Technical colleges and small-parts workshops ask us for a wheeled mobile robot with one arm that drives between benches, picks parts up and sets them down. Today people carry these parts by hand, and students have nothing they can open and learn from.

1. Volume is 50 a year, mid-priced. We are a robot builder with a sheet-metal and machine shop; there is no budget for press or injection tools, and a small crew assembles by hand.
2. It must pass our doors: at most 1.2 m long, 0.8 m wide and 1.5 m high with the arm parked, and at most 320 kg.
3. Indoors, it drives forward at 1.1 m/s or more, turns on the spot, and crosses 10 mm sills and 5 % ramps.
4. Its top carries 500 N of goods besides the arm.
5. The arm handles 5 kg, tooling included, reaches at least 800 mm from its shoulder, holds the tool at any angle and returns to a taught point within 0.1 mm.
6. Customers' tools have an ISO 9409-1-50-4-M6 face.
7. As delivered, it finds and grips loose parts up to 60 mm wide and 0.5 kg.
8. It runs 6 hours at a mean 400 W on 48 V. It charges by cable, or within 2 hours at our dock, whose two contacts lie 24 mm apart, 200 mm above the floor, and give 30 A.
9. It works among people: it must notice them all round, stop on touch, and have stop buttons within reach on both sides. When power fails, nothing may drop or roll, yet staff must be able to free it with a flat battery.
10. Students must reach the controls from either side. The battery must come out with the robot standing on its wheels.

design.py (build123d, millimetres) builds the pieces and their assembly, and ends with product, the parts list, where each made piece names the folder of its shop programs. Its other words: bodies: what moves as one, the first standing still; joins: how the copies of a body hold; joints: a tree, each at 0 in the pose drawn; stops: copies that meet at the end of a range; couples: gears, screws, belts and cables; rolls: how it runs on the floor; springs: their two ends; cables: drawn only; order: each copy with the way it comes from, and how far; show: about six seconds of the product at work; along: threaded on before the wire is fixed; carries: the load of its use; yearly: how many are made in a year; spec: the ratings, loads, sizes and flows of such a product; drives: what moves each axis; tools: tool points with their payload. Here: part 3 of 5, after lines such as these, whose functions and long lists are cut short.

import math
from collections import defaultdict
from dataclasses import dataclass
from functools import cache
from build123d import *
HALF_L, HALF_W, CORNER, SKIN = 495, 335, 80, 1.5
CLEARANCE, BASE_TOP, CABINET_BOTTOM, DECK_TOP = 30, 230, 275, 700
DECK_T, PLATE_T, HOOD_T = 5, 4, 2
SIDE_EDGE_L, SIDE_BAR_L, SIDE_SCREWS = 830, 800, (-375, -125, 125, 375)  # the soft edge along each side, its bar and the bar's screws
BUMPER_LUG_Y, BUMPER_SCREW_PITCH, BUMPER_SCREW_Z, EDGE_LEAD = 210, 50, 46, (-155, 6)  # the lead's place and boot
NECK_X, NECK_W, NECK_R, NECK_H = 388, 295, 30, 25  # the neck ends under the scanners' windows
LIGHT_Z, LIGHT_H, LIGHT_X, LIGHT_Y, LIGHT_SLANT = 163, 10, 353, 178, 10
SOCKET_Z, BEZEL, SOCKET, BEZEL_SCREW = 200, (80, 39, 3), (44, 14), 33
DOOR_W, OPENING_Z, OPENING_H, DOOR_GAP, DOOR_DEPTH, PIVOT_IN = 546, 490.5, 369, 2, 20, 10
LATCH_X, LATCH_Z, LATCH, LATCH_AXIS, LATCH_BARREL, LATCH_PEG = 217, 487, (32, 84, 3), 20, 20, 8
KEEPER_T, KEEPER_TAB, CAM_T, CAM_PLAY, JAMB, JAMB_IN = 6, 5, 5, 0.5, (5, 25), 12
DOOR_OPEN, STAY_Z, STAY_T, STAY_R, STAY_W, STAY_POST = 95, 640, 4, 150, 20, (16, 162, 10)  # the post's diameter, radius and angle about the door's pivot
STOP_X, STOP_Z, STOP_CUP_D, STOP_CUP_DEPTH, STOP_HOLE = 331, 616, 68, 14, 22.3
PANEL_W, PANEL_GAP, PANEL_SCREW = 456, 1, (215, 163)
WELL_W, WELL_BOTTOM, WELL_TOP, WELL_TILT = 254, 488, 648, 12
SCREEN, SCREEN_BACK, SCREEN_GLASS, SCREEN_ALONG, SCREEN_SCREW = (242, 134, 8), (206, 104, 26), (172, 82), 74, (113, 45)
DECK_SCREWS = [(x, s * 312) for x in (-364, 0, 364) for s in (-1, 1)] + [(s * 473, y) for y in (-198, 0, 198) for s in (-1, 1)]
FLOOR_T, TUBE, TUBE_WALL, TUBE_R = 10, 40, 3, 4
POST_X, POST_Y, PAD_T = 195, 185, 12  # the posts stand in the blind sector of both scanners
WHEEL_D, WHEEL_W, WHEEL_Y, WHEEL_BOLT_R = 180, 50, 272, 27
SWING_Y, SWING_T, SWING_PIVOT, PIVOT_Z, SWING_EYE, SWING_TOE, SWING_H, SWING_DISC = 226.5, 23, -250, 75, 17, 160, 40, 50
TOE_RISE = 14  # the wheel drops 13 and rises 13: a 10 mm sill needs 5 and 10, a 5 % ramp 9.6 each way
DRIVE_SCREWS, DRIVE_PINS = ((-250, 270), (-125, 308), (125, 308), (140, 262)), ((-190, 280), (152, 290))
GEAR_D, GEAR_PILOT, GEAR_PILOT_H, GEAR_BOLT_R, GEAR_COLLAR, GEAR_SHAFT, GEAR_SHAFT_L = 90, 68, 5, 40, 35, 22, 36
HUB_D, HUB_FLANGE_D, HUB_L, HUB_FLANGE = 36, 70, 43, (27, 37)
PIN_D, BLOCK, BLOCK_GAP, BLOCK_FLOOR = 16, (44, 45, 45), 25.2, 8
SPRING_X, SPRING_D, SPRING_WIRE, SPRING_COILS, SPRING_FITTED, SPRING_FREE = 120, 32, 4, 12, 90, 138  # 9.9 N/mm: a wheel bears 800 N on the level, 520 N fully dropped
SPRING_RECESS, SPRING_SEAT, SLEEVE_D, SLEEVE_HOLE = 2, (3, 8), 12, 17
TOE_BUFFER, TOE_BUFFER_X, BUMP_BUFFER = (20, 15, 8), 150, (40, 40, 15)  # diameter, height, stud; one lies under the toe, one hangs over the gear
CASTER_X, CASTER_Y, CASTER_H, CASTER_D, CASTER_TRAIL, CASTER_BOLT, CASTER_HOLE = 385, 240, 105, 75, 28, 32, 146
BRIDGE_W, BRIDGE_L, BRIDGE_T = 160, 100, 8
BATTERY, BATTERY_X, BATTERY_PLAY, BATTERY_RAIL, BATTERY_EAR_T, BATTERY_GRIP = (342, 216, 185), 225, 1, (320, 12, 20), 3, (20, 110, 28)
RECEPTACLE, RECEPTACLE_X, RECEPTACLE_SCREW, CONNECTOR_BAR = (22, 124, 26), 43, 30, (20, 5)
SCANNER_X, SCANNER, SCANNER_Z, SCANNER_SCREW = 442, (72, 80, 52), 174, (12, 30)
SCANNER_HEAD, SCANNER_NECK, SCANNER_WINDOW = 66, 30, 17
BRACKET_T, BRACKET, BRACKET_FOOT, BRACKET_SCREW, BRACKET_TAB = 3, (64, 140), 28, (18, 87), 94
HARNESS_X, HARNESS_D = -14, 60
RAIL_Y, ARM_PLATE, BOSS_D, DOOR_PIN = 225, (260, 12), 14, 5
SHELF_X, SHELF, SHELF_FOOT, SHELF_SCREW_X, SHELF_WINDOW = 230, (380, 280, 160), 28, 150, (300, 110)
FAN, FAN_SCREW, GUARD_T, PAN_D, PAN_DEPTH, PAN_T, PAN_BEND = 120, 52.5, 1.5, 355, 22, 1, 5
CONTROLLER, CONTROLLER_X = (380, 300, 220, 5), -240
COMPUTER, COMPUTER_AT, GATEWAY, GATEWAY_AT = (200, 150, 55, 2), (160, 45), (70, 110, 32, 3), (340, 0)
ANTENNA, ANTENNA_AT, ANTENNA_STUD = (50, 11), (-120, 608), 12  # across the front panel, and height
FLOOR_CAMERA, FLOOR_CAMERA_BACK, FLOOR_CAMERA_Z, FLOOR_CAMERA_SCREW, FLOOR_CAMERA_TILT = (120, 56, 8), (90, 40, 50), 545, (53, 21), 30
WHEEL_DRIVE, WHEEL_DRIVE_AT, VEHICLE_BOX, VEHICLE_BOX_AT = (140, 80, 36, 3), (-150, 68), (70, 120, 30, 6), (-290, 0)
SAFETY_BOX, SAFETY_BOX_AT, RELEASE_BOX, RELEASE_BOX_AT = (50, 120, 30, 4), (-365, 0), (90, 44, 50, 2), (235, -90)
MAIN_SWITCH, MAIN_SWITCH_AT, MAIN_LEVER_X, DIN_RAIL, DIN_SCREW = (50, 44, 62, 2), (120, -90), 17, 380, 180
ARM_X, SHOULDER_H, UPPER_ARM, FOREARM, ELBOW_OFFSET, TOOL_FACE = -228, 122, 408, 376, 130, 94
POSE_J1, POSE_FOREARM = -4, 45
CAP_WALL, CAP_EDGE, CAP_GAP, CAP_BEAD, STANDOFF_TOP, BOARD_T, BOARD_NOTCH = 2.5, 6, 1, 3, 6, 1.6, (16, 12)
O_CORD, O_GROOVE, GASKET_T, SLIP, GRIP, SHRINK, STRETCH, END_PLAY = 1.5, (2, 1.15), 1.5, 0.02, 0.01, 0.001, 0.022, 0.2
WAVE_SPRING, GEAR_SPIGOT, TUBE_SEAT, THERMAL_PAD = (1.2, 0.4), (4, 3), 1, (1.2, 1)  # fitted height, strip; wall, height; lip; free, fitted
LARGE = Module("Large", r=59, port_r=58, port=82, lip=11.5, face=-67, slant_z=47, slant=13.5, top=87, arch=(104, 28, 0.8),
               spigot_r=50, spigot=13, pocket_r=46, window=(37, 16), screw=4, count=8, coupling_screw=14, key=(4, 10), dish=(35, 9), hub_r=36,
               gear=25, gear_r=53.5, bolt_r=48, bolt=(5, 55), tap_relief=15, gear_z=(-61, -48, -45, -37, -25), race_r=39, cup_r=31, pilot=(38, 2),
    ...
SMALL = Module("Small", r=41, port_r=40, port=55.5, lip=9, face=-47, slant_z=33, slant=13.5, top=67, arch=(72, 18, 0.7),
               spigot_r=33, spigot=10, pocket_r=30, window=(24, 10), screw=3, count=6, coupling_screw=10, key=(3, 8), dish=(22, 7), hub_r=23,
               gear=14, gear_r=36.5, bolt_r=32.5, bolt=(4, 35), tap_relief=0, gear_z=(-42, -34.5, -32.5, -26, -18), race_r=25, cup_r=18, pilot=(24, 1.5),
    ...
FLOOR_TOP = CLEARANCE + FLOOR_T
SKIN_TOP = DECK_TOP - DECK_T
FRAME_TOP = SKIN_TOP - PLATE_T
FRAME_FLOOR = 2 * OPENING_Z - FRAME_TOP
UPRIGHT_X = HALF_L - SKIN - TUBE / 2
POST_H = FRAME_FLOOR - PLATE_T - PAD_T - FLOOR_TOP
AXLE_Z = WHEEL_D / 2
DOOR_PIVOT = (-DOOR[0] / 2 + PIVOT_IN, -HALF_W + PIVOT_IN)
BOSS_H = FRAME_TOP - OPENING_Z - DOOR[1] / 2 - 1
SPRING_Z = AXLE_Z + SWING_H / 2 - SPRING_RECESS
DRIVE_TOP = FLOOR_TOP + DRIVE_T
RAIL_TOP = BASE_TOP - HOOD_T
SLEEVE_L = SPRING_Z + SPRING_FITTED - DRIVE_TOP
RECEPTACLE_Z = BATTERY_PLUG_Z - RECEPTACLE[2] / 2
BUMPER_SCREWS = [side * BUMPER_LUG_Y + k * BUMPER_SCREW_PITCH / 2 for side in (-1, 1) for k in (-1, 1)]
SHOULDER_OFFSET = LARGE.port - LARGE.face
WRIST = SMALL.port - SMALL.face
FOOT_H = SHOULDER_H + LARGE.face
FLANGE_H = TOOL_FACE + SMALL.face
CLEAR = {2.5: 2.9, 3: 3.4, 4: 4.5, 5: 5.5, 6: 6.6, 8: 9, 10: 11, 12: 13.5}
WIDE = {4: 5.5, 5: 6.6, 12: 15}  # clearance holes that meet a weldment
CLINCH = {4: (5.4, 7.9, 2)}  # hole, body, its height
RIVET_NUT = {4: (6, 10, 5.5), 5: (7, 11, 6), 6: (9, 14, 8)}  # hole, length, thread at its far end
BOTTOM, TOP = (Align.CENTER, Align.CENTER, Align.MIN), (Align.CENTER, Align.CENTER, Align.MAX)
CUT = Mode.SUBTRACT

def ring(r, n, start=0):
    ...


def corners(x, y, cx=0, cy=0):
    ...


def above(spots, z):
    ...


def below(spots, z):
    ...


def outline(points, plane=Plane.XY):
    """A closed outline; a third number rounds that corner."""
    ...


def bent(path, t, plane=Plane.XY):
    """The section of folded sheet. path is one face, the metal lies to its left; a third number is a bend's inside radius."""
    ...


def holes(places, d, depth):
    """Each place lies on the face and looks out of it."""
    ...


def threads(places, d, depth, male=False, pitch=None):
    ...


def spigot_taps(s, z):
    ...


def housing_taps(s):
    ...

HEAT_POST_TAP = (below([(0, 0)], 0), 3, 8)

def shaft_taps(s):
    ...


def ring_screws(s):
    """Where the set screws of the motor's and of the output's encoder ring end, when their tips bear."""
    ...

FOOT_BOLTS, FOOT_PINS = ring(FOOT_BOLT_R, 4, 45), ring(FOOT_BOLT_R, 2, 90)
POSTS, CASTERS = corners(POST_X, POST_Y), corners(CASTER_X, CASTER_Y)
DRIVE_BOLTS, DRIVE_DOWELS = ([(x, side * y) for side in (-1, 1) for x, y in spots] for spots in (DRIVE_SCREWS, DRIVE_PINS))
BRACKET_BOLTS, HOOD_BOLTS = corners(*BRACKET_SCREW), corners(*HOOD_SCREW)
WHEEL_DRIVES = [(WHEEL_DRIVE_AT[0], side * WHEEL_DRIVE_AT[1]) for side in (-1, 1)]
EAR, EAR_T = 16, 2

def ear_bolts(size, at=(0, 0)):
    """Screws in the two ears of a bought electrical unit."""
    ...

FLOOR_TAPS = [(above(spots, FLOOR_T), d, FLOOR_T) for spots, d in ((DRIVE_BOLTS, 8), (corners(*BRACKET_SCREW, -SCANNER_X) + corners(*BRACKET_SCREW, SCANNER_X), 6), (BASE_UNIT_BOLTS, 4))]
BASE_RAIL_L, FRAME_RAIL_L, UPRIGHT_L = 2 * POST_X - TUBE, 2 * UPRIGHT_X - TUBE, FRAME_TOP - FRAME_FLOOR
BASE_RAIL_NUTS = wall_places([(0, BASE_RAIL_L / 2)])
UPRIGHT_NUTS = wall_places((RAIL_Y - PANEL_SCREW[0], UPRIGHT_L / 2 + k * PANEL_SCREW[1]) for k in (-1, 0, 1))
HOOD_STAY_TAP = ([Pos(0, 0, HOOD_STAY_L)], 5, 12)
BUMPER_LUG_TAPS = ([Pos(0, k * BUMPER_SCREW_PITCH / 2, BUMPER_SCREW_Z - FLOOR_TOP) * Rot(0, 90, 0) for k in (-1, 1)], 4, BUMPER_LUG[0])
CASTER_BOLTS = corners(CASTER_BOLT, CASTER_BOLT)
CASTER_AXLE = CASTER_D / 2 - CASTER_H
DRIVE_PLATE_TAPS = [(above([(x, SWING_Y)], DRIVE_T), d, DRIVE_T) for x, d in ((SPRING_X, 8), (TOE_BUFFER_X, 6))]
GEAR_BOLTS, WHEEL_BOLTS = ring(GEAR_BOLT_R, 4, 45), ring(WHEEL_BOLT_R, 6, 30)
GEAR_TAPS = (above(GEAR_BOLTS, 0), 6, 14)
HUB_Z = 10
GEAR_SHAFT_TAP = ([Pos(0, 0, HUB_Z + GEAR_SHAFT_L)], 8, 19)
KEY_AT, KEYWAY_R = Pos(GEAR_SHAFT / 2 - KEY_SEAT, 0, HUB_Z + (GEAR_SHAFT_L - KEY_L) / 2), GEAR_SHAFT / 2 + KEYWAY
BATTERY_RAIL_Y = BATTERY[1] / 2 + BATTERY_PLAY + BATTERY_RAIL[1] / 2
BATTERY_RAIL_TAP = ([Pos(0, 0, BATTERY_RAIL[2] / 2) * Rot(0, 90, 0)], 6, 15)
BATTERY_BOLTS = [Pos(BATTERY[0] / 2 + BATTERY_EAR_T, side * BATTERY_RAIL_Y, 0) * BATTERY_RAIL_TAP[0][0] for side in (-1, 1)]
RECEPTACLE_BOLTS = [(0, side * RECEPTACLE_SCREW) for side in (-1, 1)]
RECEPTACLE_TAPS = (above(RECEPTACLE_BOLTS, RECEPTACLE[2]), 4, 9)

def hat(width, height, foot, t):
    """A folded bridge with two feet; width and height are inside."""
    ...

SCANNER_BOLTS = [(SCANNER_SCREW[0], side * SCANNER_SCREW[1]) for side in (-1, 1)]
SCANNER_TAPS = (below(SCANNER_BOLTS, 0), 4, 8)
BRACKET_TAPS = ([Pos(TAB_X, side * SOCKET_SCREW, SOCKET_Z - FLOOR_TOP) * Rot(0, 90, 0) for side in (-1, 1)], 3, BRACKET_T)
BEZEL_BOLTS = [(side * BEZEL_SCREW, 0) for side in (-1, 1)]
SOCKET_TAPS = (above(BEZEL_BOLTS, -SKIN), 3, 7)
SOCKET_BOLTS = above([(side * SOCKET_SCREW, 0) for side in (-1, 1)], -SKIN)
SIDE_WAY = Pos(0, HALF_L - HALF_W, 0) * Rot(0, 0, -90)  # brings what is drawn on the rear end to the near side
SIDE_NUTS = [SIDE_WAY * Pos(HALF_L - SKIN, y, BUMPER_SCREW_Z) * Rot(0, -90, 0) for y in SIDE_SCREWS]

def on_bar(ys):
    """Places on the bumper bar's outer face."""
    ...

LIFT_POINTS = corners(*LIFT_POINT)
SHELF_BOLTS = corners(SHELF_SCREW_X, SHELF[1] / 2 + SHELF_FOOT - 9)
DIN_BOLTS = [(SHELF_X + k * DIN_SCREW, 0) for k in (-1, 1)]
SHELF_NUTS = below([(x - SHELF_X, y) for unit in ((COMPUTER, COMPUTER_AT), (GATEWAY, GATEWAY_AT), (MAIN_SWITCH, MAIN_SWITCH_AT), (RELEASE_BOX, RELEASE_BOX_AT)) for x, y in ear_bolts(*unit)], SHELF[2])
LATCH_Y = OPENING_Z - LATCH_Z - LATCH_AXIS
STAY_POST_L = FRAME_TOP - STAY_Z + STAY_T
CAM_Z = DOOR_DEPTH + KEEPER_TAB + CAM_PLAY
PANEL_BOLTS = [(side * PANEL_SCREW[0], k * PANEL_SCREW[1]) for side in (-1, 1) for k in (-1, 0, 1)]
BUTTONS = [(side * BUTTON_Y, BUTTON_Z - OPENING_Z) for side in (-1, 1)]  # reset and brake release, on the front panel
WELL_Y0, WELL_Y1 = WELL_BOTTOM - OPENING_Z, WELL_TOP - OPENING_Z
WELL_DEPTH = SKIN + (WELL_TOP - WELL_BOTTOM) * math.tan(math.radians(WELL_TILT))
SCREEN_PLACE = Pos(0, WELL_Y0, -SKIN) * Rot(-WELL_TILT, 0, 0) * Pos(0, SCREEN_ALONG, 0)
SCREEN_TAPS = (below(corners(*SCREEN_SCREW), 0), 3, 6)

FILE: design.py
ANTENNA_PLACE, FLOOR_CAMERA_PLACE = Pos(ANTENNA_AT[0], ANTENNA_AT[1] - OPENING_Z), Pos(0, FLOOR_CAMERA_Z - OPENING_Z)
FLOOR_CAMERA_TAPS = (below(corners(*FLOOR_CAMERA_SCREW), 0), 3, 6)


def end_panel(window):
    with BuildPart() as part:
        with BuildSketch():
            RectangleRounded(PANEL_W - 2 * PANEL_GAP, OPENING_H - 2 * PANEL_GAP, 2)
            with Locations(*PANEL_BOLTS):
                Circle(WIDE[4] / 2, mode=CUT)
            if window:
                with Locations((0, (WELL_Y0 + WELL_Y1) / 2)):
                    RectangleRounded(WELL_W, WELL_Y1 - WELL_Y0, 2, mode=CUT)
            else:
                with Locations(*BUTTONS):
                    Circle(STOP_HOLE / 2, mode=CUT)
                with Locations(ANTENNA_PLACE):
                    Circle(ANTENNA_STUD / 2 + 0.25, mode=CUT)
                with Locations(FLOOR_CAMERA_PLACE):
                    RectangleRounded(FLOOR_CAMERA_BACK[0] + 1, FLOOR_CAMERA_BACK[1] + 1, 2, mode=CUT)
                    with Locations(*corners(*FLOOR_CAMERA_SCREW)):
                        Circle(CLEAR[3] / 2, mode=CUT)
        extrude(amount=-SKIN)
    return part.part


@cache
def make_front_panel():
    return end_panel(False)


@cache
def make_screen_panel():
    return end_panel(True)


@cache
def make_screen_well():
    with BuildPart() as part:
        extrude(bent([(WELL_Y1, -SKIN), (WELL_Y1, -WELL_DEPTH, SKIN), (WELL_Y0, -SKIN)], SKIN, Plane.YZ), amount=WELL_W / 2, both=True)
        with BuildSketch(Plane(SCREEN_PLACE)):
            RectangleRounded(SCREEN_BACK[0] + 1, SCREEN_BACK[1] + 1, 2)
            with Locations(*corners(*SCREEN_SCREW)):
                Circle(CLEAR[3] / 2)
        extrude(amount=-SKIN - 0.1, mode=CUT)
    return part.part


@cache
def make_well_cheek():
    with BuildPart() as part:
        extrude(outline([(WELL_Y0 - 3, -SKIN), (WELL_Y0 - 3, -5), (WELL_Y1 + 3, -WELL_DEPTH - 4, 3), (WELL_Y1 + 3, -SKIN)]), amount=SKIN, dir=(0, 0, 1))
    return part.part


@cache
def make_screen():
    with BuildPart() as part:
        with BuildSketch():
            RectangleRounded(SCREEN[0], SCREEN[1], 5)
        extrude(amount=SCREEN[2])
        chamfer(part.edges().group_by(Axis.Z)[-1], 1.5)
        with BuildSketch():
            RectangleRounded(SCREEN_BACK[0], SCREEN_BACK[1], 3)
        extrude(amount=-SCREEN_BACK[2])
        with Locations((0, 0, SCREEN[2])):
            Box(*SCREEN_GLASS, 1, align=TOP, mode=CUT)
        holes(*SCREEN_TAPS)
    return part.part


@cache
def make_screen_glass():
    with BuildPart() as part:
        Box(*SCREEN_GLASS, 1, align=TOP)
    return part.part


@cache
def make_floor_camera():
    """Looks down ahead, under the scan plane: with 68 x 42 degrees it sees the floor from 0.45 m to 3.4 m."""
    top, high = FLOOR_CAMERA[2], FLOOR_CAMERA_BACK[1] / 2 - 4
    with BuildPart() as part:
        with BuildSketch():
            RectangleRounded(*FLOOR_CAMERA[:2], 5)
        extrude(amount=top)
        chamfer(part.edges().group_by(Axis.Z)[-1], 1.5)
        with BuildSketch():
            RectangleRounded(*FLOOR_CAMERA_BACK[:2], 3)
        extrude(amount=-FLOOR_CAMERA_BACK[2])
        window = [(high, top), (-high, top), (-high / 4, top - 1.25 * high * math.tan(math.radians(FLOOR_CAMERA_TILT)))]
        extrude(outline(window, Plane.YZ), amount=FLOOR_CAMERA_BACK[0] / 2 - 5, both=True, mode=CUT)
        holes(*FLOOR_CAMERA_TAPS)
    return part.part


@cache
def make_shelf():
    with BuildPart() as part:
        extrude(hat(SHELF[1], SHELF[2], SHELF_FOOT, HOOD_T), amount=SHELF[0] / 2, both=True)
        holes(above(SHELF_BOLTS, HOOD_T), CLEAR[4], HOOD_T)
        holes(SHELF_NUTS, CLINCH[4][0], HOOD_T)
        with BuildSketch(Plane.XZ):  # a hand reaches the rail's breakers and terminals from either door
            with Locations((0, SHELF[2] / 2)):
                RectangleRounded(*SHELF_WINDOW, 15)
        extrude(amount=SHELF[1], both=True, mode=CUT)
    return part.part


FAN_BOLTS, FAN_HOLE = corners(FAN_SCREW, FAN_SCREW), FAN - 4
PAN_NUTS = above(FAN_BOLTS, -PAN_DEPTH)


@cache
def make_fan_pan():
    """Closes the door's whole vent field from behind, so that all the fan's air passes the door. The near fan blows in and the far one out: about 70 m3/h, 9 K at 200 W."""
    with BuildPart() as part:
        revolve(bent([(PAN_D / 2, 0), (PAN_D / 2, -PAN_DEPTH, PAN_BEND), (FAN_HOLE / 2, -PAN_DEPTH)], PAN_T, Plane.XZ), Axis.Z)
        holes(PAN_NUTS, CLINCH[4][0], PAN_T)
    return part.part


@cache
def make_fan():
    # Frame and rotor are drawn as one
    with BuildPart() as part:
        with BuildSketch():
            RectangleRounded(FAN, FAN, 6)
            Circle(FAN_HOLE / 2, mode=CUT)
            Circle(21)
            with PolarLocations(39, 7):
                Rectangle(42, 9, rotation=15)
            with Locations(*FAN_BOLTS):
                Circle(CLEAR[4] / 2, mode=CUT)
        extrude(amount=25)
    return part.part


@cache
def make_fan_guard():
    with BuildPart() as part:
        with BuildSketch():
            for r in range(FAN // 2, 0, -8):
                Circle(r)
                Circle(r - 2, mode=CUT)
            with PolarLocations(0, 2, 45, 180):
                Rectangle(2 * math.hypot(FAN_SCREW, FAN_SCREW), 3)
            with Locations(*FAN_BOLTS):
                Circle(5)
                Circle(CLEAR[4] / 2, mode=CUT)
        extrude(amount=GUARD_T)
    return part.part


@cache
def make_din_rail():
    """EN 60715 TH 35 x 7.5."""
    with BuildPart() as part:
        extrude(outline([(-13.5, 0), (13.5, 0), (13.5, 6.5), (17.5, 6.5), (17.5, 7.5), (12.5, 7.5), (12.5, 1), (-12.5, 1), (-12.5, 7.5), (-17.5, 7.5), (-17.5, 6.5), (-13.5, 6.5)], Plane.YZ),
                amount=DIN_RAIL / 2, both=True)
        holes(above([(-DIN_SCREW, 0), (DIN_SCREW, 0)], 1), CLEAR[4], 1)
    return part.part


@cache
def make_rail_unit(width, height):
    """A bought unit that clips on the rail, with terminals on both shoulders."""
    with BuildPart() as part:
        extrude(outline([(-45, 4), (-17.5, 4), (-16.9, 6), (-16.9, 6.5), (-17.5, 6.5), (-17.5, 7.5), (17.5, 7.5), (17.5, 6.5), (16.9, 6.5), (16.9, 6), (17.5, 4), (19, 4), (19, 18), (21, 18), (21, 4), (45, 4), (45, height - 20), (30, height - 20), (30, height),
                         (-30, height), (-30, height - 20), (-45, height - 20)], Plane.YZ), amount=width / 2, both=True)
    return part.part


# ================================================================ Where each copy stands, and the order of assembly
# Every plain screw in the arm, the tool and the running gear is set with threadlocker; the reducers' screws are class 12.9, and their M5 are tightened to 7 N m only: 8.5 kN, where
# the 14 mm of thread in the cast housing bear 16.5. The eight so hold 490 N m by friction, against 200 at the peak. All cut edges are deburred before coating.
# The smaller screws in a cast housing have short threads: every M4 there is tightened to 2.5 N m only, and every M3 to 1 N m.
# Screws that clamp less than their diameter stretch too little to stay tight: they are bought with a nylon locking patch, which still locks after a service and harms no plastic.
# So are the flush screws in the lifting points, which clamp nothing.
PATCHED = {("ISO4762", 3, 6), ("ISO4762", 4, 6), ("ISO4762", 4, 10), ("ISO4762", 6, 12), ("ISO4762", 6, 16), ("ISO4762", 8, 12), ("ISO4762", 12, 20), ("ISO7380", 5, 10), ("ISO7380", 5, 12),
           ("ISO4026", 12, 20)}
PIECES, PLACES, BODIES = {}, defaultdict(list), defaultdict(list)
JOINS, JOINTS, STOPS, COUPLES, DRIVES, SPRINGS, WHEELS, CABLES = [], [], [], [], [], [], [], []
UP, DOWN = (0, 0, 1), (0, 0, -1)
WHITE, ORANGE, BLACK, GREY = "#e8e6e1 paint", "#ee8b35 paint", "#2c2c2e paint", "#8b8f94 paint"
S235, DC01, AL, C45 = "mild steel S235", "steel DC01", "aluminium 6061-T6", "steel C45"


def made(name, material, finish, taps=()):
    PIECES[name] = {"folder": name.lower().replace(" ", "_"), "material": material, "finish": finish, "threads": [t for tap in taps for t in threads(*tap)]}


def bought(name, what, finish=None, grams=None, material=None, taps=()):
    facts = {"bought": what, "finish": finish, "grams": grams, "material": material, "threads": [t for tap in taps for t in threads(*tap)]}
    PIECES[name] = {key: value for key, value in facts.items() if value}


def put(name, body, *places):
    """Stands copies of a piece on a body, and gives their names."""
    names = []
    for place in places:
        PLACES[name].append(place)
        names.append(f"{name}-{len(PLACES[name])}")
    BODIES[body] += names
    return names


def place_of(copy):
    name, _, number = copy.rpartition("-")
    return PLACES[name][int(number) - 1]


def point(frame, x=0, y=0, z=0):
    return [round(v, 3) for v in (frame * Pos(x, y, z)).position]


def way(frame, x=0, y=0, z=1):
    return [round(v, 6) for v in (frame * Pos(x, y, z)).position - frame.position]


def step(copies, side=None, travel=200):
    return {"put": copies, "from": list(side), "travel": travel} if side else {"put": copies}


def group(name, steps, side, travel=200):
    return [{"group": name, "steps": steps}, step(["@" + name], side, travel)]


def reached(steps, inward, onward):
    """Steps inside the cabinet: each copy passes the end opening that lies nearer."""
    return [{"put": [copy], "path": [[inward * v for v in s["from"]], [math.copysign(onward, place_of(copy).position.X), 0, 0]]} for s in steps for copy in s["put"]]


def join(how, copies, *others):
    JOINS.extend([copy, other, how] for copy in copies for other in others)


def driven(copies, travel):
    """Steps that bring each copy in along its own -z."""
    sides = defaultdict(list)
    for copy in copies:
        sides[tuple(way(place_of(copy)))].append(copy)
    return [step(alike, side, travel) for side, alike in sides.items()]


def screws(kind, d, length, body, places, frame=Location()):
    """Stands screws, and gives the steps that drive them."""
    name = {"ISO4762": "Cap screw", "ISO7380": "Button screw", "ISO10642": "Sunk screw", "ISO4026": "Set screw"}[kind] + f" M{d}x{length}"
    bought(name, f"{kind} M{d}x{length}" + " with nylon patch DIN 267-28" * ((kind, d, length) in PATCHED), "stainless steel" if kind == "ISO7380" and d > 3 else None)
    return driven(put(name, body, *[frame * p for p in places]), length + 5)


def clinch_nuts(d, places, into, body="base"):
    """Presses nuts into a sheet; places are in that piece's own coordinates."""
    bought(f"Clinch nut M{d}", f"CLINCH M{d}")
    copies = put(f"Clinch nut M{d}", body, *[place_of(into) * p for p in places])
    join("press", copies, into)
    return driven(copies, 10)


def rivet_nuts(d, places, *pieces):
    """Sets blind nuts in the walls of painted pieces; places are in their own coordinates."""
    _, length, thread = RIVET_NUT[d]
    bought(f"Rivet nut M{d}", f"knurled blind rivet nut M{d} with small head", "zinc steel", material="steel", taps=[([Pos(0, 0, thread - length)], d, thread)])
    copies = []
    for into in pieces:
        copies += put(f"Rivet nut M{d}", "base", *[place_of(into) * p for p in places])
        join("crimp", copies[-len(places):], into)
    return driven(copies, length + 5)

def dowel(d, length, body, place, into):
    """Presses a dowel in along its own -z."""
    # An m6 pin in a reamed hole, with retaining compound; both are drawn at the nominal size
    bought(f"Dowel {d}x{length}", f"ISO2338 {d}x{length}")
    copy = put(f"Dowel {d}x{length}", body, place)
    join("press", copy, into)
    return step(copy, way(place), length + 5)


def hinge(name, on, moves, frame, **more):
    JOINTS.append({"name": name, "type": "hinge", "on": on, "moves": moves, "at": point(frame), "axis": way(frame), **more})


def frame_at(origin, x, z):
    return Plane(origin, x_dir=x, z_dir=z).location


# ---------------------------------------------------------------- Chassis
def lay_chassis():
    made("Floor plate", S235, GREY, FLOOR_TAPS)
    for name in ("Post", "Post pad", "Base rail", "Caster bridge", "Connector bar"):
        made(name, S235, GREY)
    for name, tap in (("Hood stay", HOOD_STAY_TAP), ("Bumper lug", BUMPER_LUG_TAPS), ("Battery rail", BATTERY_RAIL_TAP)):
        made(name, S235, GREY, [tap])
    bought("Bump buffer", "rubber buffer 40 x 40 with M6 stud", "black rubber", 80, "rubber", [([Pos(0, 0, 0)], 6, BUMP_BUFFER[2], True)])
    floor = put("Floor plate", "base", Pos(0, 0, CLEARANCE))
    bridges = put("Caster bridge", "base", *above(CASTERS, CASTER_H))
    posts = put("Post", "base", *above(POSTS, FLOOR_TOP))
    pads = put("Post pad", "base", *above(POSTS, FLOOR_TOP + POST_H))
    rails = put("Base rail", "base", *[frame_at((-BASE_RAIL_L / 2, side * POST_Y, RAIL_TOP - TUBE / 2), (0, -1, 0), (1, 0, 0)) for side in (-1, 1)])
    bar = put("Connector bar", "base", Pos(RECEPTACLE_X, 0, RECEPTACLE_Z + RECEPTACLE[2]))
    stays = put("Hood stay", "base", *above(HOOD_BOLTS, CASTER_H + BRIDGE_T))
    lugs = put("Bumper lug", "base", *[Rot(0, 0, turn) * Pos(HALF_L - SKIN, side * BUMPER_LUG_Y, FLOOR_TOP) for turn in (0, 180) for side in (-1, 1)])
    guides = put("Battery rail", "base", *[Pos(BATTERY_X + BATTERY[0] / 2, side * BATTERY_RAIL_Y, FLOOR_TOP) for side in (-1, 1)])
    join("weld", posts + bridges + lugs + guides, floor[0])
    join("weld", bar, *rails)
    for post, pad, rail, stay, bridge in zip(posts, pads, (rails[0], rails[0], rails[1], rails[1]), stays, bridges):
        join("weld", [pad, rail], post)
        join("weld", [stay], bridge)
    return [step(floor), step(posts, UP, 300), step(bridges + lugs + guides, UP, 300), step(stays, UP), step(rails, UP), step(bar, UP), step(pads, UP), *rivet_nuts(6, BASE_RAIL_NUTS, *rails),
            step(put("Bump buffer", "base", *[place_of(rail) * BASE_RAIL_NUTS[0] for rail in rails]), DOWN, 20),
            *[dowel(6, 16, "base", place, floor[0]) for place in above(DRIVE_DOWELS, CLEARANCE)]]


def lay_casters():
    what = "swivel caster 75 x 32, polyurethane, 150 kg"
    bought("Caster plate", what, "zinc steel", 300, "steel")
    bought("Caster fork", what, "zinc steel", 500, "steel")
    bought("Caster wheel", what, "#303030 plastic", 300, "polyurethane")
    steps = []
    for k, top in enumerate(above(CASTERS, CASTER_H), 1):
        axle = top * Pos(-CASTER_TRAIL, 0, CASTER_AXLE) * Rot(-90, 0, 0)
        unit = put("Caster plate", "base", top) + put("Caster fork", f"caster fork {k}", top) + put("Caster wheel", f"caster wheel {k}", axle)
        hinge(f"caster swivel {k}", "base", f"caster fork {k}", top * Pos(0, 0, -10))
        hinge(f"caster roll {k}", f"caster fork {k}", f"caster wheel {k}", axle)
        WHEELS.append([f"caster roll {k}", unit[2]])
        steps += [step(unit, DOWN, 120), *screws("ISO4762", 8, 12, "base", below(CASTER_BOLTS, -4), top)]
    return steps


def swing_angle(x, z, rise):
    """How far the swing arm turns until its point at x and z has risen so much."""
    dx, dz = x - SWING_PIVOT, z - PIVOT_Z
    return round(math.degrees(math.asin((dz + rise) / math.hypot(dx, dz)) - math.atan2(dz, dx)), 2)


def lay_drive(name, side):
    """A unit is built on the bench, where a press holds the spring down for its screw. With the hood's half off and four screws out, it lifts off its dowels and slides out sideways."""
    what = "servo gearmotor 48 V 400 W with brake and encoder, planetary 20:1 of size 90, output bearings for 1900 N and 99 N m"
    bought("Gearmotor", what, "#303236 paint", 5000, "steel", [GEAR_TAPS])
    bought("Gear shaft", what, "steel", 320, "steel", [GEAR_SHAFT_TAP])
    bought("Key", "parallel key DIN 6885 6x6x32", "steel", material="steel")
    bought("Wheel", "drive wheel 180 x 50, polyurethane on iron, 300 kg", "#2a2a2a plastic", 2800, "polyurethane")
    bought("Hub washer", "shaft end washer 9x30x3", "zinc steel", material="steel")
    bought("Pivot bush", "flanged bronze bush 16x20x12", "bronze", material="bronze")
    bought("Pin clip", "DIN6799 12")
    bought("Buffer", "rubber buffer 20 x 15 with M6 stud", "black rubber", 10, "rubber", [([Pos(0, 0, 0)], 6, TOE_BUFFER[2], True)])
    made(f"{name.title()} swing arm", S235, "zinc steel")
    made("Drive plate", S235, GREY, DRIVE_PLATE_TAPS)
    made("Pivot block", S235, GREY)
    made("Pivot pin", C45, "blackened steel")
    made("Wheel hub", "alloy steel 42CrMo4", "blackened steel")
    made("Spring", "spring steel", "blackened steel")
    made("Spring sleeve", S235, "zinc steel")
    made("Spring seat", S235, "zinc steel")
    swing, wheel, y, out = f"{name} swing arm", f"{name} wheel", side * SWING_Y, (0, side, 0)
    gear = frame_at((0, y - side * SWING_T / 2, AXLE_Z), (side * -1, 0, 0), out)
    pivot = frame_at((SWING_PIVOT, y, PIVOT_Z), (1, 0, 0), out)
    arm = put(f"{name.title()} swing arm", swing, frame_at((0, y, AXLE_Z), (1, 0, 0), (0, -1, 0)))
    bushes = put("Pivot bush", swing, pivot * Pos(0, 0, SWING_T / 2), pivot * Rot(180, 0, 0) * Pos(0, 0, SWING_T / 2))
    motor, shaft = put("Gearmotor", swing, gear), put("Gear shaft", wheel, gear)
    key, hub = put("Key", wheel, gear * KEY_AT), put("Wheel hub", wheel, gear * Pos(0, 0, HUB_Z))
    web = gear * Pos(0, 0, HUB_Z + HUB_FLANGE[1] + 10)
    tyre, washer = put("Wheel", wheel, web), put("Hub washer", wheel, gear * Pos(0, 0, HUB_Z + HUB_L))
    plate = put("Drive plate", "base", Pos(0, 0, FLOOR_TOP) if side > 0 else Pos(0, 0, DRIVE_TOP) * Rot(180, 0, 0))
    block = put("Pivot block", "base", Pos(SWING_PIVOT, y, DRIVE_TOP))
    pin = put("Pivot pin", "base", pivot * Pos(0, 0, BLOCK[1] / 2))
    clip = put("Pin clip", "base", pivot * Pos(0, 0, -BLOCK[1] / 2 - 1.42) * Rot(0, 0, 90 * side))
    buffer = put("Buffer", "base", Pos(TOE_BUFFER_X, y, DRIVE_TOP))
    guide = put("Spring sleeve", "base", Pos(SPRING_X, y, DRIVE_TOP))
    spring = put("Spring", "base", Pos(SPRING_X, y, SPRING_Z))
    seat = put("Spring seat", "base", Pos(SPRING_X, y, DRIVE_TOP + SLEEVE_L))
    join("weld", block, plate[0])
    join("press", bushes, arm[0])
    join("press", key, shaft[0])  # a P9 keyway, drawn at the nominal size
    join("snap", clip, pin[0])
    toe = AXLE_Z - SWING_H / 2 + TOE_RISE
    rise = swing_angle(0, AXLE_Z, RAIL_TOP - TUBE - BUMP_BUFFER[1] - GEAR_D / 2 - AXLE_Z)
    drop = swing_angle(SWING_TOE - 3, toe, DRIVE_TOP + TOE_BUFFER[1] - toe)
    hinge(f"{name} suspension", "base", swing, frame_at((SWING_PIVOT, y, PIVOT_Z), (1, 0, 0), (0, -1, 0)), range=[drop, rise])
    hinge(wheel, swing, wheel, frame_at((0, side * WHEEL_Y, AXLE_Z), (1, 0, 0), (0, 1, 0)))
    STOPS.extend({"joint": f"{name} suspension", "at": at, "between": pair} for at, pair in ((rise, [motor[0], f"Bump buffer-{1 + (side > 0)}"]), (drop, arm + buffer)))
    SPRINGS.append({"copy": spring[0], "from": [swing, point(place_of(spring[0]))], "to": ["base", point(place_of(seat[0]))]})
    DRIVES.append({"joint": wheel, "by": motor + shaft, "rated": 24, "peak": 70, "speed": 830, "brake": True})
    WHEELS.append([wheel, tyre[0]])
    unit = [step(arm), step(bushes[:1], out, 30), step(bushes[1:], (0, -side, 0), 30),
            *group(f"{name} gearmotor", [step(motor + shaft), step(key, way(gear, 1, 0, 0), 30)], (0, -side, 0), 80),
            *screws("ISO4762", 6, 25, swing, above(GEAR_BOLTS, SWING_T - 7), gear), step(hub, out, 70), step(washer, out, 20), *screws("ISO4762", 8, 25, wheel, [Pos(0, 0, HUB_Z + HUB_L + 3)], gear),
             step(tyre, out, 70), *screws("ISO4762", 6, 20, wheel, above(WHEEL_BOLTS, 0), web)]
    unit = [step(plate), step(block, UP, 50), step(buffer, UP, 30), *group(swing, unit, UP, 80), step(pin, out, 120), step(clip, UP, 25), step(guide, UP), step(spring, UP), step(seat, UP),
            *screws("ISO4762", 8, 160, "base", [Pos(SPRING_X, y, DRIVE_TOP + SLEEVE_L + SPRING_SEAT[0])])]
    return [{"group": f"{name} drive", "steps": unit}, {"put": [f"@{name} drive"], "path": [[0, 0, 8], [0, side * 350, 0]]},
            *screws("ISO4762", 8, 16, "base", above([(x, side * y) for x, y in DRIVE_SCREWS], DRIVE_TOP))]


def lay_unit(name, what, grams, size, at, z, moves, finish="#33363b paint"):
    """A bought electrical unit, screwed down by its ears."""
    bought(name, what, finish, grams, "steel")
    return [{"put": put(name, "base", Pos(*at, z)), "path": moves}, *screws("ISO4762", 4, 6, "base", above(ear_bolts(size, at), z + EAR_T))]


def lay_base_electrics():
    lift, steps = [[0, 0, 300]], []
    for at in WHEEL_DRIVES:
        steps += lay_unit("Wheel drive", "servo drive 48 V 15 A, 45 A peak, CAN, 24 V logic, safe torque off, encoder output, brake output and release input", 450, WHEEL_DRIVE, at, FLOOR_TOP, lift)
    steps += lay_unit("Vehicle controller", "vehicle controller 24 V 5 W with gyro, CAN and light outputs", 300, VEHICLE_BOX, VEHICLE_BOX_AT, FLOOR_TOP, lift)
    steps += lay_unit("Safety module", "safe input and output module 24 V 3 W for the safety controller's bus, with two speed monitors", 250, SAFETY_BOX, SAFETY_BOX_AT, FLOOR_TOP, lift, "#d9c21a paint")
    bought("Battery receptacle", "floating blind-mate battery receptacle 60 V: 80 A pair, two 40 A pairs and CAN", "black plastic", 160, "PBT", [RECEPTACLE_TAPS])
    at = Pos(RECEPTACLE_X, 0, RECEPTACLE_Z)
    steps += [{"put": put("Battery receptacle", "base", at), "path": [[60, 0, 0], [0, 0, 150]]}, *screws("ISO4762", 4, 12, "base", above(RECEPTACLE_BOLTS, RECEPTACLE[2] + CONNECTOR_BAR[1]), at)]
    return steps


SOCKET_FACE = frame_at((HALF_L, 0, SOCKET_Z), (0, 1, 0), (1, 0, 0))


def lay_scanner(name, turn, socket):
    """Scanner and socket are screwed to their bracket on the bench; it slides in from its end, under the cabinet."""
    bought("Scanner", "safety laser scanner type 3, PL d, 24 V 6 W, 275 degrees, two safe outputs and Ethernet", "#d9d9d6 paint", 760, "aluminium", [SCANNER_TAPS])
    bought("Scanner window", PIECES["Scanner"]["bought"], "black plastic", 40, "PC")
    bought("Charge socket", "charging socket 60 V 40 A with M6 terminals", "#d8cc1e plastic", 70, "PA6", [SOCKET_TAPS])
    bought("Dock contacts", "docking contact block 60 V 30 A with M6 terminals", "copper", 95, "PA6", [SOCKET_TAPS])
    made("Scanner bracket", S235, "zinc steel", [BRACKET_TAPS])
    end, face = Rot(0, 0, turn) * Pos(SCANNER_X, 0, 0), Rot(0, 0, turn) * SOCKET_FACE
    unit = put("Scanner", "base", end * Pos(0, 0, SCANNER_Z)) + put("Scanner window", "base", end * Pos(0, 0, SCANNER_Z + SCANNER[2] + SCANNER_NECK))
    steps = [step(put("Scanner bracket", "base", end * Pos(0, 0, FLOOR_TOP))), step(unit, UP, 60), *screws("ISO4762", 4, 10, "base", below(SCANNER_BOLTS, SCANNER_Z - BRACKET_T), end),
             step(put(socket, "base", face), way(face), 30), *screws("ISO10642", 3, 12, "base", SOCKET_BOLTS, face)]
    return [*group(f"{name} scanner", steps, way(face), 120), *screws("ISO4762", 6, 12, "base", above(BRACKET_BOLTS, FLOOR_TOP + BRACKET_T), end)]


def lay_battery():
    """With the main switch off, and hood and rear scanner away, it slides in and out at the rear while the robot stands on its wheels. No hand has to reach its plug."""
    bought("Battery", "LiFePO4 battery pack 48 V 54 Ah with protection circuit, thermistor, 80 A fuse, CAN, two switched 40 A charge inputs and blind-mate plug", "#23508c paint", 30200, "steel")
    at = Pos(BATTERY_X, 0, FLOOR_TOP)
    return [step(put("Battery", "base", at), (1, 0, 0), HALF_L), *screws("ISO4762", 6, 16, "base", BATTERY_BOLTS, at)]


# ---------------------------------------------------------------- Hood
def lay_hood():
    """Each half slides on from its side, under the cabinet, and is screwed from outside; its two lights hang on plugs. A driver reaches the top's screws through the cabinet's floor."""
    for name in ("Base shell", "Hood top", "Neck"):
        made(name, DC01, WHITE)
    made("Bumper", AL, "aluminium")
    made("Side bumper", AL, "aluminium")
    bought("Safety edge", "pressure-sensitive safety edge 25 x 25 with corners, clip foot and a plug for a side edge, ISO 13856-2, four-wire, 24 V", "#e8e6e1 plastic", 180, "foam")
    bought("Side edge", "pressure-sensitive safety edge 25 x 25, straight, with clip foot and end plug, ISO 13856-2, four-wire, 24 V", "#e8e6e1 plastic", 175, "foam")
    made("Left lens", "acrylic", "#3ecb3a plastic")
    made("Right lens", "acrylic", "#3ecb3a plastic")
    made("Bezel", "PA12", "#303030 plastic")
    bought("Light strip", "flexible LED strip, green, 24 V 2 W, self-adhesive", "#3ecb3a plastic", 25, "silicone")
    steps, turns = [], (Location(), Rot(0, 0, 180))
    for name, half in zip(("near", "far"), turns):
        top, neck, shell = put("Hood top", "base", half * Pos(0, 0, RAIL_TOP)), put("Neck", "base", half * Pos(0, 0, BASE_TOP + NECK_H / 2)), put("Base shell", "base", half)
        join("weld", neck + shell, top[0])
        parts = [step(top), step(neck, UP), step(shell, way(half, 0, -1, 0), 400)]
        for piece, side, end in (("Right lens", -1, half), ("Left lens", 1, half * turns[1])):
            strip, lens = put("Light strip", "base", end * Pos(0, 0, LIGHT_Z) * Rot(180 * (side > 0), 0, 0)), put(piece, "base", end * Pos(0, 0, LIGHT_Z))
            join("glue", strip, shell[0], lens[0])
            parts += [step(strip, DOWN), step(lens, way(end, 1, side, 0), 100)]
        beside = half * SIDE_WAY
        bar, edge = put("Side bumper", "base", beside), put("Side edge", "base", beside)
        join("snap", edge, bar[0])
        parts += [*clinch_nuts(4, SIDE_NUTS, shell[0]), step(bar, way(beside, 1, 0, 0), 30), *screws("ISO10642", 4, 12, "base", on_bar(SIDE_SCREWS), beside),
                  step(edge, way(beside, 1, 0, 0), 100)]
        steps += group(f"{name} hood", parts, way(half, 0, -1, 0), HALF_W + 20)
    steps += screws("ISO7380", 5, 12, "base", above(HOOD_BOLTS, BASE_TOP))
    for end in turns:
        face = end * SOCKET_FACE
        bar, edge = put("Bumper", "base", end), put("Safety edge", "base", end)
        join("snap", edge, bar[0])
        steps += [step(put("Bezel", "base", face), way(face), 30), *screws("ISO10642", 3, 10, "base", above(BEZEL_BOLTS, BEZEL[2]), face),
                  step(bar, way(face), 30), *screws("ISO10642", 4, 20, "base", on_bar(BUMPER_SCREWS), end), step(edge, way(face), 100)]
    return steps


# ---------------------------------------------------------------- Cabinet
def lay_cabinet():
    for name in ("Cabinet floor", "Cabinet top", "Arm plate", "Upright", "Frame rail", "Jamb", "Hinge boss", "Keeper", "Door stay", "Stay post"):
        made(name, S235, WHITE)
    for name in ("Side skin", "Stop cup", "Door", "Fan pan"):
        made(name, DC01, WHITE)
    made("Latch cam", S235, "zinc steel")
    latch = "flush quarter-turn panel latch with key cylinder"
    bought("Latch body", latch, "#66625e paint", 70, "zinc", [([Pos(0, 0, 12)], LATCH_BARREL, 12, True, 1)])
    bought("Latch spindle", latch, "chrome", 25, "zinc", [([Pos(0, 0, CAM_Z + CAM_T - 0.2)], 5, 10.8)])
    bought("Latch nut", "panel nut M20x1", "zinc steel", 6, "steel", [([Pos(0, 0, 4)], LATCH_BARREL, 4, False, 1)])
    bought("Latch washer", "washer DIN 9021 5.3x15x1.2", "zinc steel", material="steel")
    bought("Hinge washer", "NYLON M5")
    bought("Post washer", "ISO7089 M12")
    bought("Fan", "fan 120 x 25, 24 V 3 W", "black plastic", 160, "PBT")
    bought("Fan guard", "finger guard 120", "chrome", material="steel")
    floor, top = put("Cabinet floor", "base", Pos(0, 0, FRAME_FLOOR - PLATE_T)), put("Cabinet top", "base", Pos(0, 0, FRAME_TOP))
    plate = put("Arm plate", "base", Pos(ARM_X, 0, FRAME_TOP - ARM_PLATE[1]))
    welds, closing, skins, fittings = [step(floor)], [], [], []
    for name, turn in (("near", 0), ("far", 180)):
        half = Rot(0, 0, turn)
        out = way(half, 0, -1, 0)
        uprights = put("Upright", "base", half * frame_at((UPRIGHT_X, -RAIL_Y, FRAME_TOP), (0, 1, 0), DOWN), half * frame_at((-UPRIGHT_X, -RAIL_Y, FRAME_FLOOR), (0, 1, 0), UP))
        rails = put("Frame rail", "base", half * frame_at((-FRAME_RAIL_L / 2, -RAIL_Y, FRAME_FLOOR + TUBE / 2), UP, (1, 0, 0)),
                    half * frame_at((FRAME_RAIL_L / 2, -RAIL_Y, FRAME_TOP - TUBE / 2), DOWN, (-1, 0, 0)))
        bosses = put("Hinge boss", "base", *[half * Pos(*DOOR_PIVOT, z) for z in (FRAME_FLOOR, FRAME_TOP - BOSS_H)])
        jambs = put("Jamb", "base", *[half * Pos(k * (DOOR_W / 2 + JAMB_IN + JAMB[0] / 2), SKIN - HALF_W + JAMB[1] / 2, FRAME_FLOOR) for k in (-1, 1)])
        skin = put("Side skin", "base", half)
        cups = put("Stop cup", "base", *[half * frame_at((k * STOP_X, SKIN - HALF_W, STOP_Z), (1, 0, 0), (0, -1, 0)) for k in (-1, 1)])
        keeper = put("Keeper", "base", half * Pos(DOOR_W / 2, -HALF_W, LATCH_Z + LATCH_AXIS - KEEPER_T / 2))
        join("weld", uprights + rails[:1] + bosses[:1] + skin, floor[0])
        join("weld", rails, *uprights)
        post = put("Stay post", "base", half * Pos(*DOOR_PIVOT, FRAME_TOP - STAY_POST_L) * Pos(*ring(STAY_POST[1], 1, STAY_POST[2])[0]))
        join("weld", rails[1:] + bosses[1:] + skin + post, top[0])
        pads = put("Post pad", "base", *[half * p for p in above(LIFT_POINTS[:2], FRAME_TOP - PAD_T)])
        join("weld", pads, rails[1], top[0])
        join("weld", plate, rails[1])
        join("weld", cups + keeper, skin[0])
        join("weld", jambs, floor[0], top[0], skin[0])  # the skin is stitched from inside, so that its face stays smooth
        join("weld", keeper, jambs[1])
        welds += [step(uprights, UP, 450), step(rails, out), step(jambs, out, 50), step(bosses[:1], UP, 50)]
        closing += [step(bosses[1:] + post + pads, out, 80)]
        skins += group(f"{name} skin", [step(skin), step(cups + keeper, way(half, 0, 1, 0), 50)], out, 400)
        fittings += rivet_nuts(4, UPRIGHT_NUTS, *uprights)

        body, turning = f"{name} door", f"{name} latch"
        leaf = half * frame_at((0, -HALF_W, OPENING_Z), (1, 0, 0), (0, 1, 0))
        lock = leaf * Pos(LATCH_X, LATCH_Y, 0)
        door, case, spindle = put("Door", body, leaf), put("Latch body", body, lock), put("Latch spindle", turning, lock)
        washers = put("Hinge washer", "base", half * Pos(*DOOR_PIVOT, FRAME_FLOOR + BOSS_H))
        cam = put("Latch cam", turning, lock * Pos(0, 0, CAM_Z))
        stay = put("Door stay", body, half * Pos(*DOOR_PIVOT, STAY_Z))
        pan, seat = put("Fan pan", body, leaf * Pos(0, 0, SKIN) * Rot(180, 0, 0)), leaf * Pos(0, 0, SKIN + PAN_DEPTH + PAN_T)
        join("weld", stay + pan, door[0])  # the pan is stitched on, and its seam is sealed after coating
        inside = [*group(f"{name} fan pan", [step(pan), *clinch_nuts(4, PAN_NUTS, pan[0], body)], way(leaf), 50), step(stay, way(leaf), 50),
                  step(put("Fan", body, seat), way(leaf), 50), step(put("Fan guard", body, seat * Pos(0, 0, 25)), way(leaf), 50), *screws("ISO4762", 4, 30, body, above(FAN_BOLTS, 25 + GUARD_T), seat)]
        hung = [way(half, *move) for move in ((0, -26, 0), (0, 0, -15), (0, -60, 0), (75, 0, 0), (0, -200, 0))]  # the stay goes in first, and passes under its post
        fittings += [step(washers, out, 50), {"group": body, "steps": [step(door), *inside]}, {"put": ["@" + body], "path": hung},
                     dowel(DOOR_PIN, 24, "base", half * Pos(*DOOR_PIVOT, FRAME_FLOOR + 24) * Rot(180, 0, 0), bosses[0]),
                     dowel(DOOR_PIN, 24, "base", half * Pos(*DOOR_PIVOT, FRAME_TOP - 24), bosses[1]),
                     step(case + spindle, out, 60),
                     *reached([step(put("Latch nut", body, lock * Pos(0, 0, SKIN)) + cam + put("Latch washer", turning, lock * Pos(0, 0, CAM_Z + CAM_T)), way(lock)),
                               *screws("ISO7380", 5, 10, turning, [Pos(0, 0, CAM_Z + CAM_T + 1.2)], lock)], 170, 400)]
        hinge(body, "base", body, half * Pos(*DOOR_PIVOT, OPENING_Z) * Rot(180, 0, 0), range=[0, DOOR_OPEN], after={turning: 90}, holds_by="hand")
        hinge(turning, body, turning, lock * Pos(0, 0, 10), range=[0, 90], holds_by=spindle + case)
        STOPS.extend(({"joint": body, "at": 0, "between": door + keeper}, {"joint": body, "at": DOOR_OPEN, "between": stay + post}))
    join("weld", plate, top[0])
    pins = [dowel(6, 28, "base", FOOT_AT * Pos(x, y, -20), plate[0]) for x, y in FOOT_PINS]  # pressed while the cabinet is empty, with a post under the arm plate
    steps = [*welds, step(plate, UP, 50), step(top, UP, 50), *closing, *skins, *pins, *rivet_nuts(5, above(DECK_SCREWS, PLATE_T), *top), *fittings]
    # Four eye bolts in the deck lift the whole robot or, after these four screws and the harness's plugs, cabinet and arm alone
    return [*group("cabinet", steps, UP, 100), *reached([step(put("Post washer", "base", *above(POSTS, FRAME_FLOOR)), UP), *screws("ISO4762", 12, 20, "base", above(POSTS, FRAME_FLOOR + 2.5))], 60, 400)]


RAIL_UNITS = (  # name, what, width, height, grams, place along the rail
    ("Terminal block", "terminal block 48 V 76 A with 10 A, 2 A and two 1 A fused taps", 40, 60, 200, -152),
    *[("Safety contactor", "DC contactor 48 V 80 A with mirror contact, coil 24 V 4 W", 45, 90, 450, x) for x in (-85, -38)],
    ("Breaker block", "three DC circuit breakers 60 V 25 A on a busbar, with return terminals", 54, 90, 380, 13),
    ("Safety controller", "two-channel safety controller 24 V 4 W with delayed outputs, two delayed relay contacts 60 V 2 A and safety bus", 45, 110, 300, 64),
    ("Converter", "DC converter 48 V to 24 V 240 W with fused outputs", 60, 120, 700, 118),
    ("Precharge relay", "precharge module 48 V: 22 ohm 50 W resistor behind two force-guided relays, coils 24 V 1 W", 22, 90, 180, -120))


def lay_cabinet_electrics():
    made("Shelf", DC01, "zinc steel")
    bought("Mounting rail", "mounting rail EN 60715 TH 35 x 7.5", "zinc steel", material="steel")
    front, rear = [[0, 0, 25], [-800, 0, 0]], [[0, 0, 25], [800, 0, 0]]
    bought("Duct grommet", "rubber duct grommet for a 60 hole", "black rubber", material="rubber EPDM")
    grommet = put("Duct grommet", "base", Pos(HARNESS_X, 0, FRAME_FLOOR))
    join("press", grommet, "Cabinet floor-1")
    steps = reached([step(grommet, UP)], 100, 700)
    steps += lay_unit("Arm controller", "robot arm controller 48 V 1000 W with 24 V logic, CAN, safety inputs, 20 A fused arm output, through terminals for the logic and release lines, brake resistor and fans", 12000, CONTROLLER, (CONTROLLER_X, 0), FRAME_FLOOR, front)
    rail = put("Mounting rail", "base", Pos(SHELF_X, 0, FRAME_FLOOR))
    units = []
    for name, what, _, _, grams, x in RAIL_UNITS:
        bought(name, what, "#a9adb0 plastic", grams, "PA6")
        units += put(name, "base", Pos(SHELF_X + x, 0, FRAME_FLOOR))
    join("snap", units, rail[0])
    shelf = put("Shelf", "base", Pos(SHELF_X, 0, FRAME_FLOOR))
    steps += [{"group": "rail", "steps": [step(rail), step(units, UP, 30)]}, {"put": ["@rail"], "path": rear},
              *screws("ISO4762", 4, 6, "base", above(DIN_BOLTS, FRAME_FLOOR + 1)),
              {"group": "shelf", "steps": [step(shelf), *clinch_nuts(4, SHELF_NUTS, shelf[0])]}, {"put": ["@shelf"], "path": rear},
              *screws("ISO4762", 4, 6, "base", above(SHELF_BOLTS, FRAME_FLOOR + HOOD_T), Pos(SHELF_X, 0, 0))]
    level, lift = FRAME_FLOOR + SHELF[2] + HOOD_T, [[0, 0, 300]]
    steps += lay_unit("Computer", "fanless industrial computer 24 V 60 W", 2200, COMPUTER, COMPUTER_AT, level, lift, "#9a9da1 paint")
    steps += lay_unit("Gateway", "Ethernet switch and wireless gateway 24 V 6 W", 300, GATEWAY, GATEWAY_AT, level, lift)
    # The levers of main switch and breakers, and the buttons' heads, are drawn fixed in their running position
    steps += lay_unit("Main switch", "two-pole DC main switch and circuit breaker 60 V 63 A, hand lever", 350, MAIN_SWITCH, MAIN_SWITCH_AT, level, lift)
    steps += lay_unit("Brake release unit", "brake release supply 48 V 1 A with buffer accumulator, its protection and an axis selector", 400, RELEASE_BOX, RELEASE_BOX_AT, level, lift)

    stop = "emergency stop button 22 mm, twist release, two break contacts 24 V 3 A"
    bought("Stop disc", "emergency stop backing disc 60", "#d9c21a plastic", 3, "PC")
    bought("Stop button", stop, "#c8202a plastic", 25, "PA6", [([Pos(0, 0, -1)], 22, 13, True, 1.5)])
    bought("Stop contacts", "contact block with ring nut for the stop button, two break contacts", "black plastic", 35, "PA6", [([Pos(0, 0, 0)], 22, 13, False, 1.5)])
    for cup in PLACES["Stop cup"]:
        floor = cup * Pos(0, 0, -STOP_CUP_DEPTH)
        steps += [step(put("Stop disc", "base", floor), way(cup), 50), step(put("Stop button", "base", floor * Pos(0, 0, 1)), way(cup), 60),
                  *reached([step(put("Stop contacts", "base", floor * Pos(0, 0, -SKIN)), way(cup, 0, 0, -1))], 170, 300)]
    return steps


def lay_panels():
    for name in ("Front panel", "Screen panel", "Screen well", "Well cheek"):
        made(name, DC01, WHITE)
    made("Deck", "aluminium 5052-H32", "#262424 paint")
    bought("Screen", "touch panel 8 inch 24 V 10 W", "#2b2b2d plastic", 750, "ABS", [SCREEN_TAPS])
    bought("Screen glass", PIECES["Screen"]["bought"], "#cfe2f7 plastic", 40, "glass")
    back = frame_at((HALF_L, 0, OPENING_Z), (0, 1, 0), (1, 0, 0))
    panel, well = put("Screen panel", "base", back), put("Screen well", "base", back)
    cheeks = put("Well cheek", "base", *[back * Plane.YZ.offset(x).location for x in (-WELL_W / 2 - SKIN, WELL_W / 2)])
    join("weld", well + cheeks, panel[0])
    join("weld", cheeks, well[0])
    face = back * SCREEN_PLACE
    screen = put("Screen", "base", face) + put("Screen glass", "base", face * Pos(0, 0, SCREEN[2]))
    join("glue", screen[1:], screen[0])
    steps = group("screen panel", [step(panel), step(well, (-1, 0, 0), 50), step(cheeks, (-1, 0, 0), 50), step(screen, way(face), 70),
                                   *screws("ISO4762", 3, 6, "base", below(corners(*SCREEN_SCREW), -SKIN), face)], (1, 0, 0), 100)
    fore = Rot(0, 0, 180) * back
    keys = [step(put("Front panel", "base", fore))]
    bought("Button contacts", "contact block with ring nut for a push button, two make contacts", "black plastic", 35, "PA6", [([Pos(0, 0, 0)], 22, 13, False, 1.5)])
    for name, finish, spot in zip(("Reset button", "Release button"), ("#2458b8 plastic", "black plastic"), above(BUTTONS, 0)):
        bought(name, "flush push button 22 mm, spring return, 24 V 3 A", finish, 15, "PA6", [([Pos(0, 0, -1)], 22, 12, True, 1.5)])
        keys += [step(put(name, "base", fore * spot), way(fore), 30), step(put("Button contacts", "base", fore * spot * Pos(0, 0, -SKIN)), way(back), 30)]
    bought("Antenna", "puck antenna 2.4 and 5 GHz with M12 stud and coaxial lead", "black plastic", 45, "ABS", [([Pos(0, 0, 14)], ANTENNA_STUD, 13, True, 1)])
    bought("Antenna nut", "panel nut M12x1", "zinc steel", 3, "steel", [([Pos(0, 0, 4)], ANTENNA_STUD, 4, False, 1)])
    bought("Floor camera", "time-of-flight obstacle camera 24 V 8 W, 68 x 42 degrees, with two safe outputs", "#2b2b2d plastic", 300, "aluminium", [FLOOR_CAMERA_TAPS])
    stud, eye = fore * ANTENNA_PLACE * Rot(180, 0, 0), fore * FLOOR_CAMERA_PLACE
    keys += [step(put("Antenna", "base", stud), way(fore), 30), step(put("Antenna nut", "base", stud * Pos(0, 0, SKIN)), way(back), 30),
             step(put("Floor camera", "base", eye), way(fore), 70), *screws("ISO4762", 3, 6, "base", below(corners(*FLOOR_CAMERA_SCREW), -SKIN), eye)]
    steps += group("front panel", keys, way(fore), 100)
    for turn in (0, 180):
        steps += screws("ISO7380", 4, 10, "base", above(PANEL_BOLTS, 0), Rot(0, 0, turn) * back)
    return [*steps, step(put("Deck", "base", Pos(0, 0, SKIN_TOP)), UP, 50), *screws("ISO7380", 5, 16, "base", above(DECK_SCREWS, DECK_TOP)),
            *screws("ISO4026", 12, 20, "base", above(LIFT_POINTS, DECK_TOP))]


# ---------------------------------------------------------------- Arm
TURRET = Pos(ARM_X, 0, DECK_TOP + SHOULDER_H) * Rot(0, 0, POSE_J1)
FORE_WAY = Vector(0, -math.sin(math.radians(POSE_FOREARM)), -math.cos(math.radians(POSE_FOREARM)))
WRIST_AT = Vector(SHOULDER_OFFSET - ELBOW_OFFSET, 0, UPPER_ARM) + FORE_WAY * FOREARM
HOUSINGS = [TURRET * f for f in (  # each joint's housing: origin, the way of its port, the way of its cap
    Location(),
    frame_at((SHOULDER_OFFSET, 0, 0), UP, (1, 0, 0)),
    frame_at((SHOULDER_OFFSET, 0, UPPER_ARM), DOWN, (1, 0, 0)),
    frame_at(WRIST_AT, -FORE_WAY, (-1, 0, 0)),
    frame_at(WRIST_AT + (WRIST, 0, 0), (-1, 0, 0), (0, 1, 0)),
    frame_at(WRIST_AT + (WRIST, -WRIST, 0), (0, 1, 0), UP))]

SIZES = (LARGE, LARGE, LARGE, SMALL, SMALL, SMALL)
PORTS = [housing * s.socket for housing, s in zip(HOUSINGS, SIZES)]
FOOT_AT = Pos(ARM_X, 0, DECK_TOP)
ELBOW_AT = TURRET * frame_at((SHOULDER_OFFSET + LARGE.face, 0, UPPER_ARM), FORE_WAY, (1, 0, 0))
FLANGE_AT = HOUSINGS[5] * Pos(0, 0, SMALL.face) * Rot(0, 0, 180)
TOOL_AT = FLANGE_AT * Pos(0, 0, -FLANGE_H)
SOCKETS = (FOOT_AT * Pos(0, 0, FOOT_H), PORTS[0], ELBOW_AT, PORTS[4], PORTS[5], FLANGE_AT)  # the lip that each output enters
LINKS = ("base", "shoulder", "upper arm", "forearm", "wrist 1", "wrist 2", "tool")
CARRIERS = ("shoulder", "upper arm", "upper arm", "forearm", "wrist 1", "wrist 2")  # the link that holds each housing
ZERO = (POSE_J1, 0, 180 - POSE_FOREARM, POSE_FOREARM, 0, 0)  # each axis's angle as drawn, from the middle of its range


def list_module(s):
    large = s is LARGE
    pick = lambda a, b: a if large else b
    name = lambda piece: f"{s.name} {piece}"
    # The large reducer's rollers run on a 78 circle and bear about 230 N m of tilt; the 62 circle of a plain size 25 unit would bear 156
    reducer = f"strain wave reducer size {s.gear}, 100:1, with piloted, sealed crossed roller bearing {2 * s.gear_r:g}"
    motor = pick("frameless brushless motor 85 x 30, 48 V, 1.8 Nm at 12 A, 2.8 Nm peak at 18 A", "frameless brushless motor 50 x 18, 48 V, 0.25 Nm at 2 A, 0.5 Nm peak at 4 A") + ", with thermistor"
    # Each brake holds 1.5 times its joint's rated torque or more, and slips at the reducer's repeated peak or below
    brake = pick("power-off disc brake 70 x 20, 48 V 7 W, 2 Nm", "power-off disc brake 46 x 13, 48 V 4 W, 0.3 Nm")
    made(name("housing"), "aluminium A356", ORANGE, housing_taps(s))
    made(name("cap"), "PA12", "#2f3032 paint")
    made(name("band"), "rubber NBR", "black rubber")
    made(name("gasket"), "foam", "black rubber")
    made(name("cable liner"), "acetal (POM)", "white plastic")
    made(name("output flange"), "aluminium 7075-T6", "aluminium", [spigot_taps(s, s.face)])
    made(name("front flange"), AL, "aluminium")
    made(name("rear flange"), AL, "aluminium")
    made(name("rotor shaft"), C45, "steel", [shaft_taps(s)])
    made(name("clamp ring"), C45, "blackened steel")
    made(name("output tube"), "stainless steel 304", "stainless steel")
    made(name("drive board"), "FR4", "green")
    bought(name("stator"), motor, "copper", pick(520, 110), "steel")
    bought(name("magnet ring"), motor, "steel", pick(150, 30), "steel")
    for piece, grams in (("bearing outer", pick(640, 230)), ("bearing inner", pick(400, 100)), ("flexspline", pick(50, 14)), ("circular spline", pick(430, 160)), ("wave generator", pick(170, 40))):
        bought(name(piece), reducer, "steel", grams, "steel")
    bought(name("brake"), brake, "blackened steel", pick(330, 100), "steel")
    bought(name("brake disc"), brake, "steel", pick(40, 12), "steel")
    d, long = s.ring_screw
    bought(name("motor encoder"), f"incremental encoder ring with set screw hub, bore {2 * s.ring_r:g}", "black plastic", pick(14, 5), "aluminium", [(ring_screws(s)[0], d, long - 0.5)])
    bought(name("output encoder"), f"absolute encoder ring 19 bit with set screw hub, bore {s.tube[0]}", "black plastic", pick(12, 4), "aluminium", [(ring_screws(s)[1], d, long - 0.1)])
    bought(name("wave spring"), f"bearing preload wave spring for a {s.rear_bearing[1]} bore, {pick(60, 35)} N at {WAVE_SPRING[0]}", "blackened steel", material="spring steel")
    PIECES[name("wave spring")]["flexible"] = True
    bought(name("encoder reader"), f"dual encoder read head {2 * s.brake[0]}, 5 V 0.5 W, with ribbon lead and plug", "#1d6b3a plastic", pick(16, 8), "FR4")
    bought(name("shaft seal"), "radial shaft seal {}x{}x{} NBR".format(*s.seal), "black rubber", material="rubber NBR")
    bought(name("tube seal"), "radial shaft seal {}x{}x{} NBR".format(*s.tube_seal), "black rubber", material="rubber NBR")
    bought(name("tube bush"), f"steel-backed PTFE bush {s.tube[0]}x{s.bush[0]}x{s.bush[1]}", "zinc steel", material="steel")
    bought(name("lead bush"), f"slit nylon cable bush for a {s.lead[3]} hole", "white plastic", material="PA6")
    if s.heat_post:
        made("Heat post", AL, "aluminium", [HEAT_POST_TAP])
        bought("Thermal pad", f"thermal gap pad {s.heat_post[0]} x {THERMAL_PAD[0]}, 3 W/mK, self-adhesive", "grey rubber", material="silicone")
    bought(name("O-ring"), f"ORING {2 * (s.spigot_r - O_CORD):g}x{O_CORD}")
    for length in (s.standoff[1], STANDOFF_TOP):
        bought(f"Standoff {length}", f"hexagon standoff M3 x {length}, male and female", "brass", material="brass", taps=[([Pos(0, 0, 0)], 3, 5, True), ([Pos(0, 0, length)], 3, min(length - 1, 7))])


BEARINGS = {LARGE.front_bearing: 6808, LARGE.rear_bearing: 6805, SMALL.rear_bearing: 6803}


def bearing(size, inner_body, outer_body, place, shaft):
    """The turning inner ring is pressed on; the outer ring slips into its seat."""
    number = BEARINGS[size]
    for part in ("inner", "outer"):
        bought(f"Bearing {number} {part}", f"BEARING {number}" if number != 6808 else "ball bearing 6808, 40x52x7", "steel", material="steel")
    rings = put(f"Bearing {number} inner", inner_body, place) + put(f"Bearing {number} outer", outer_body, place)
    join("press", rings[:1], shaft)
    return rings
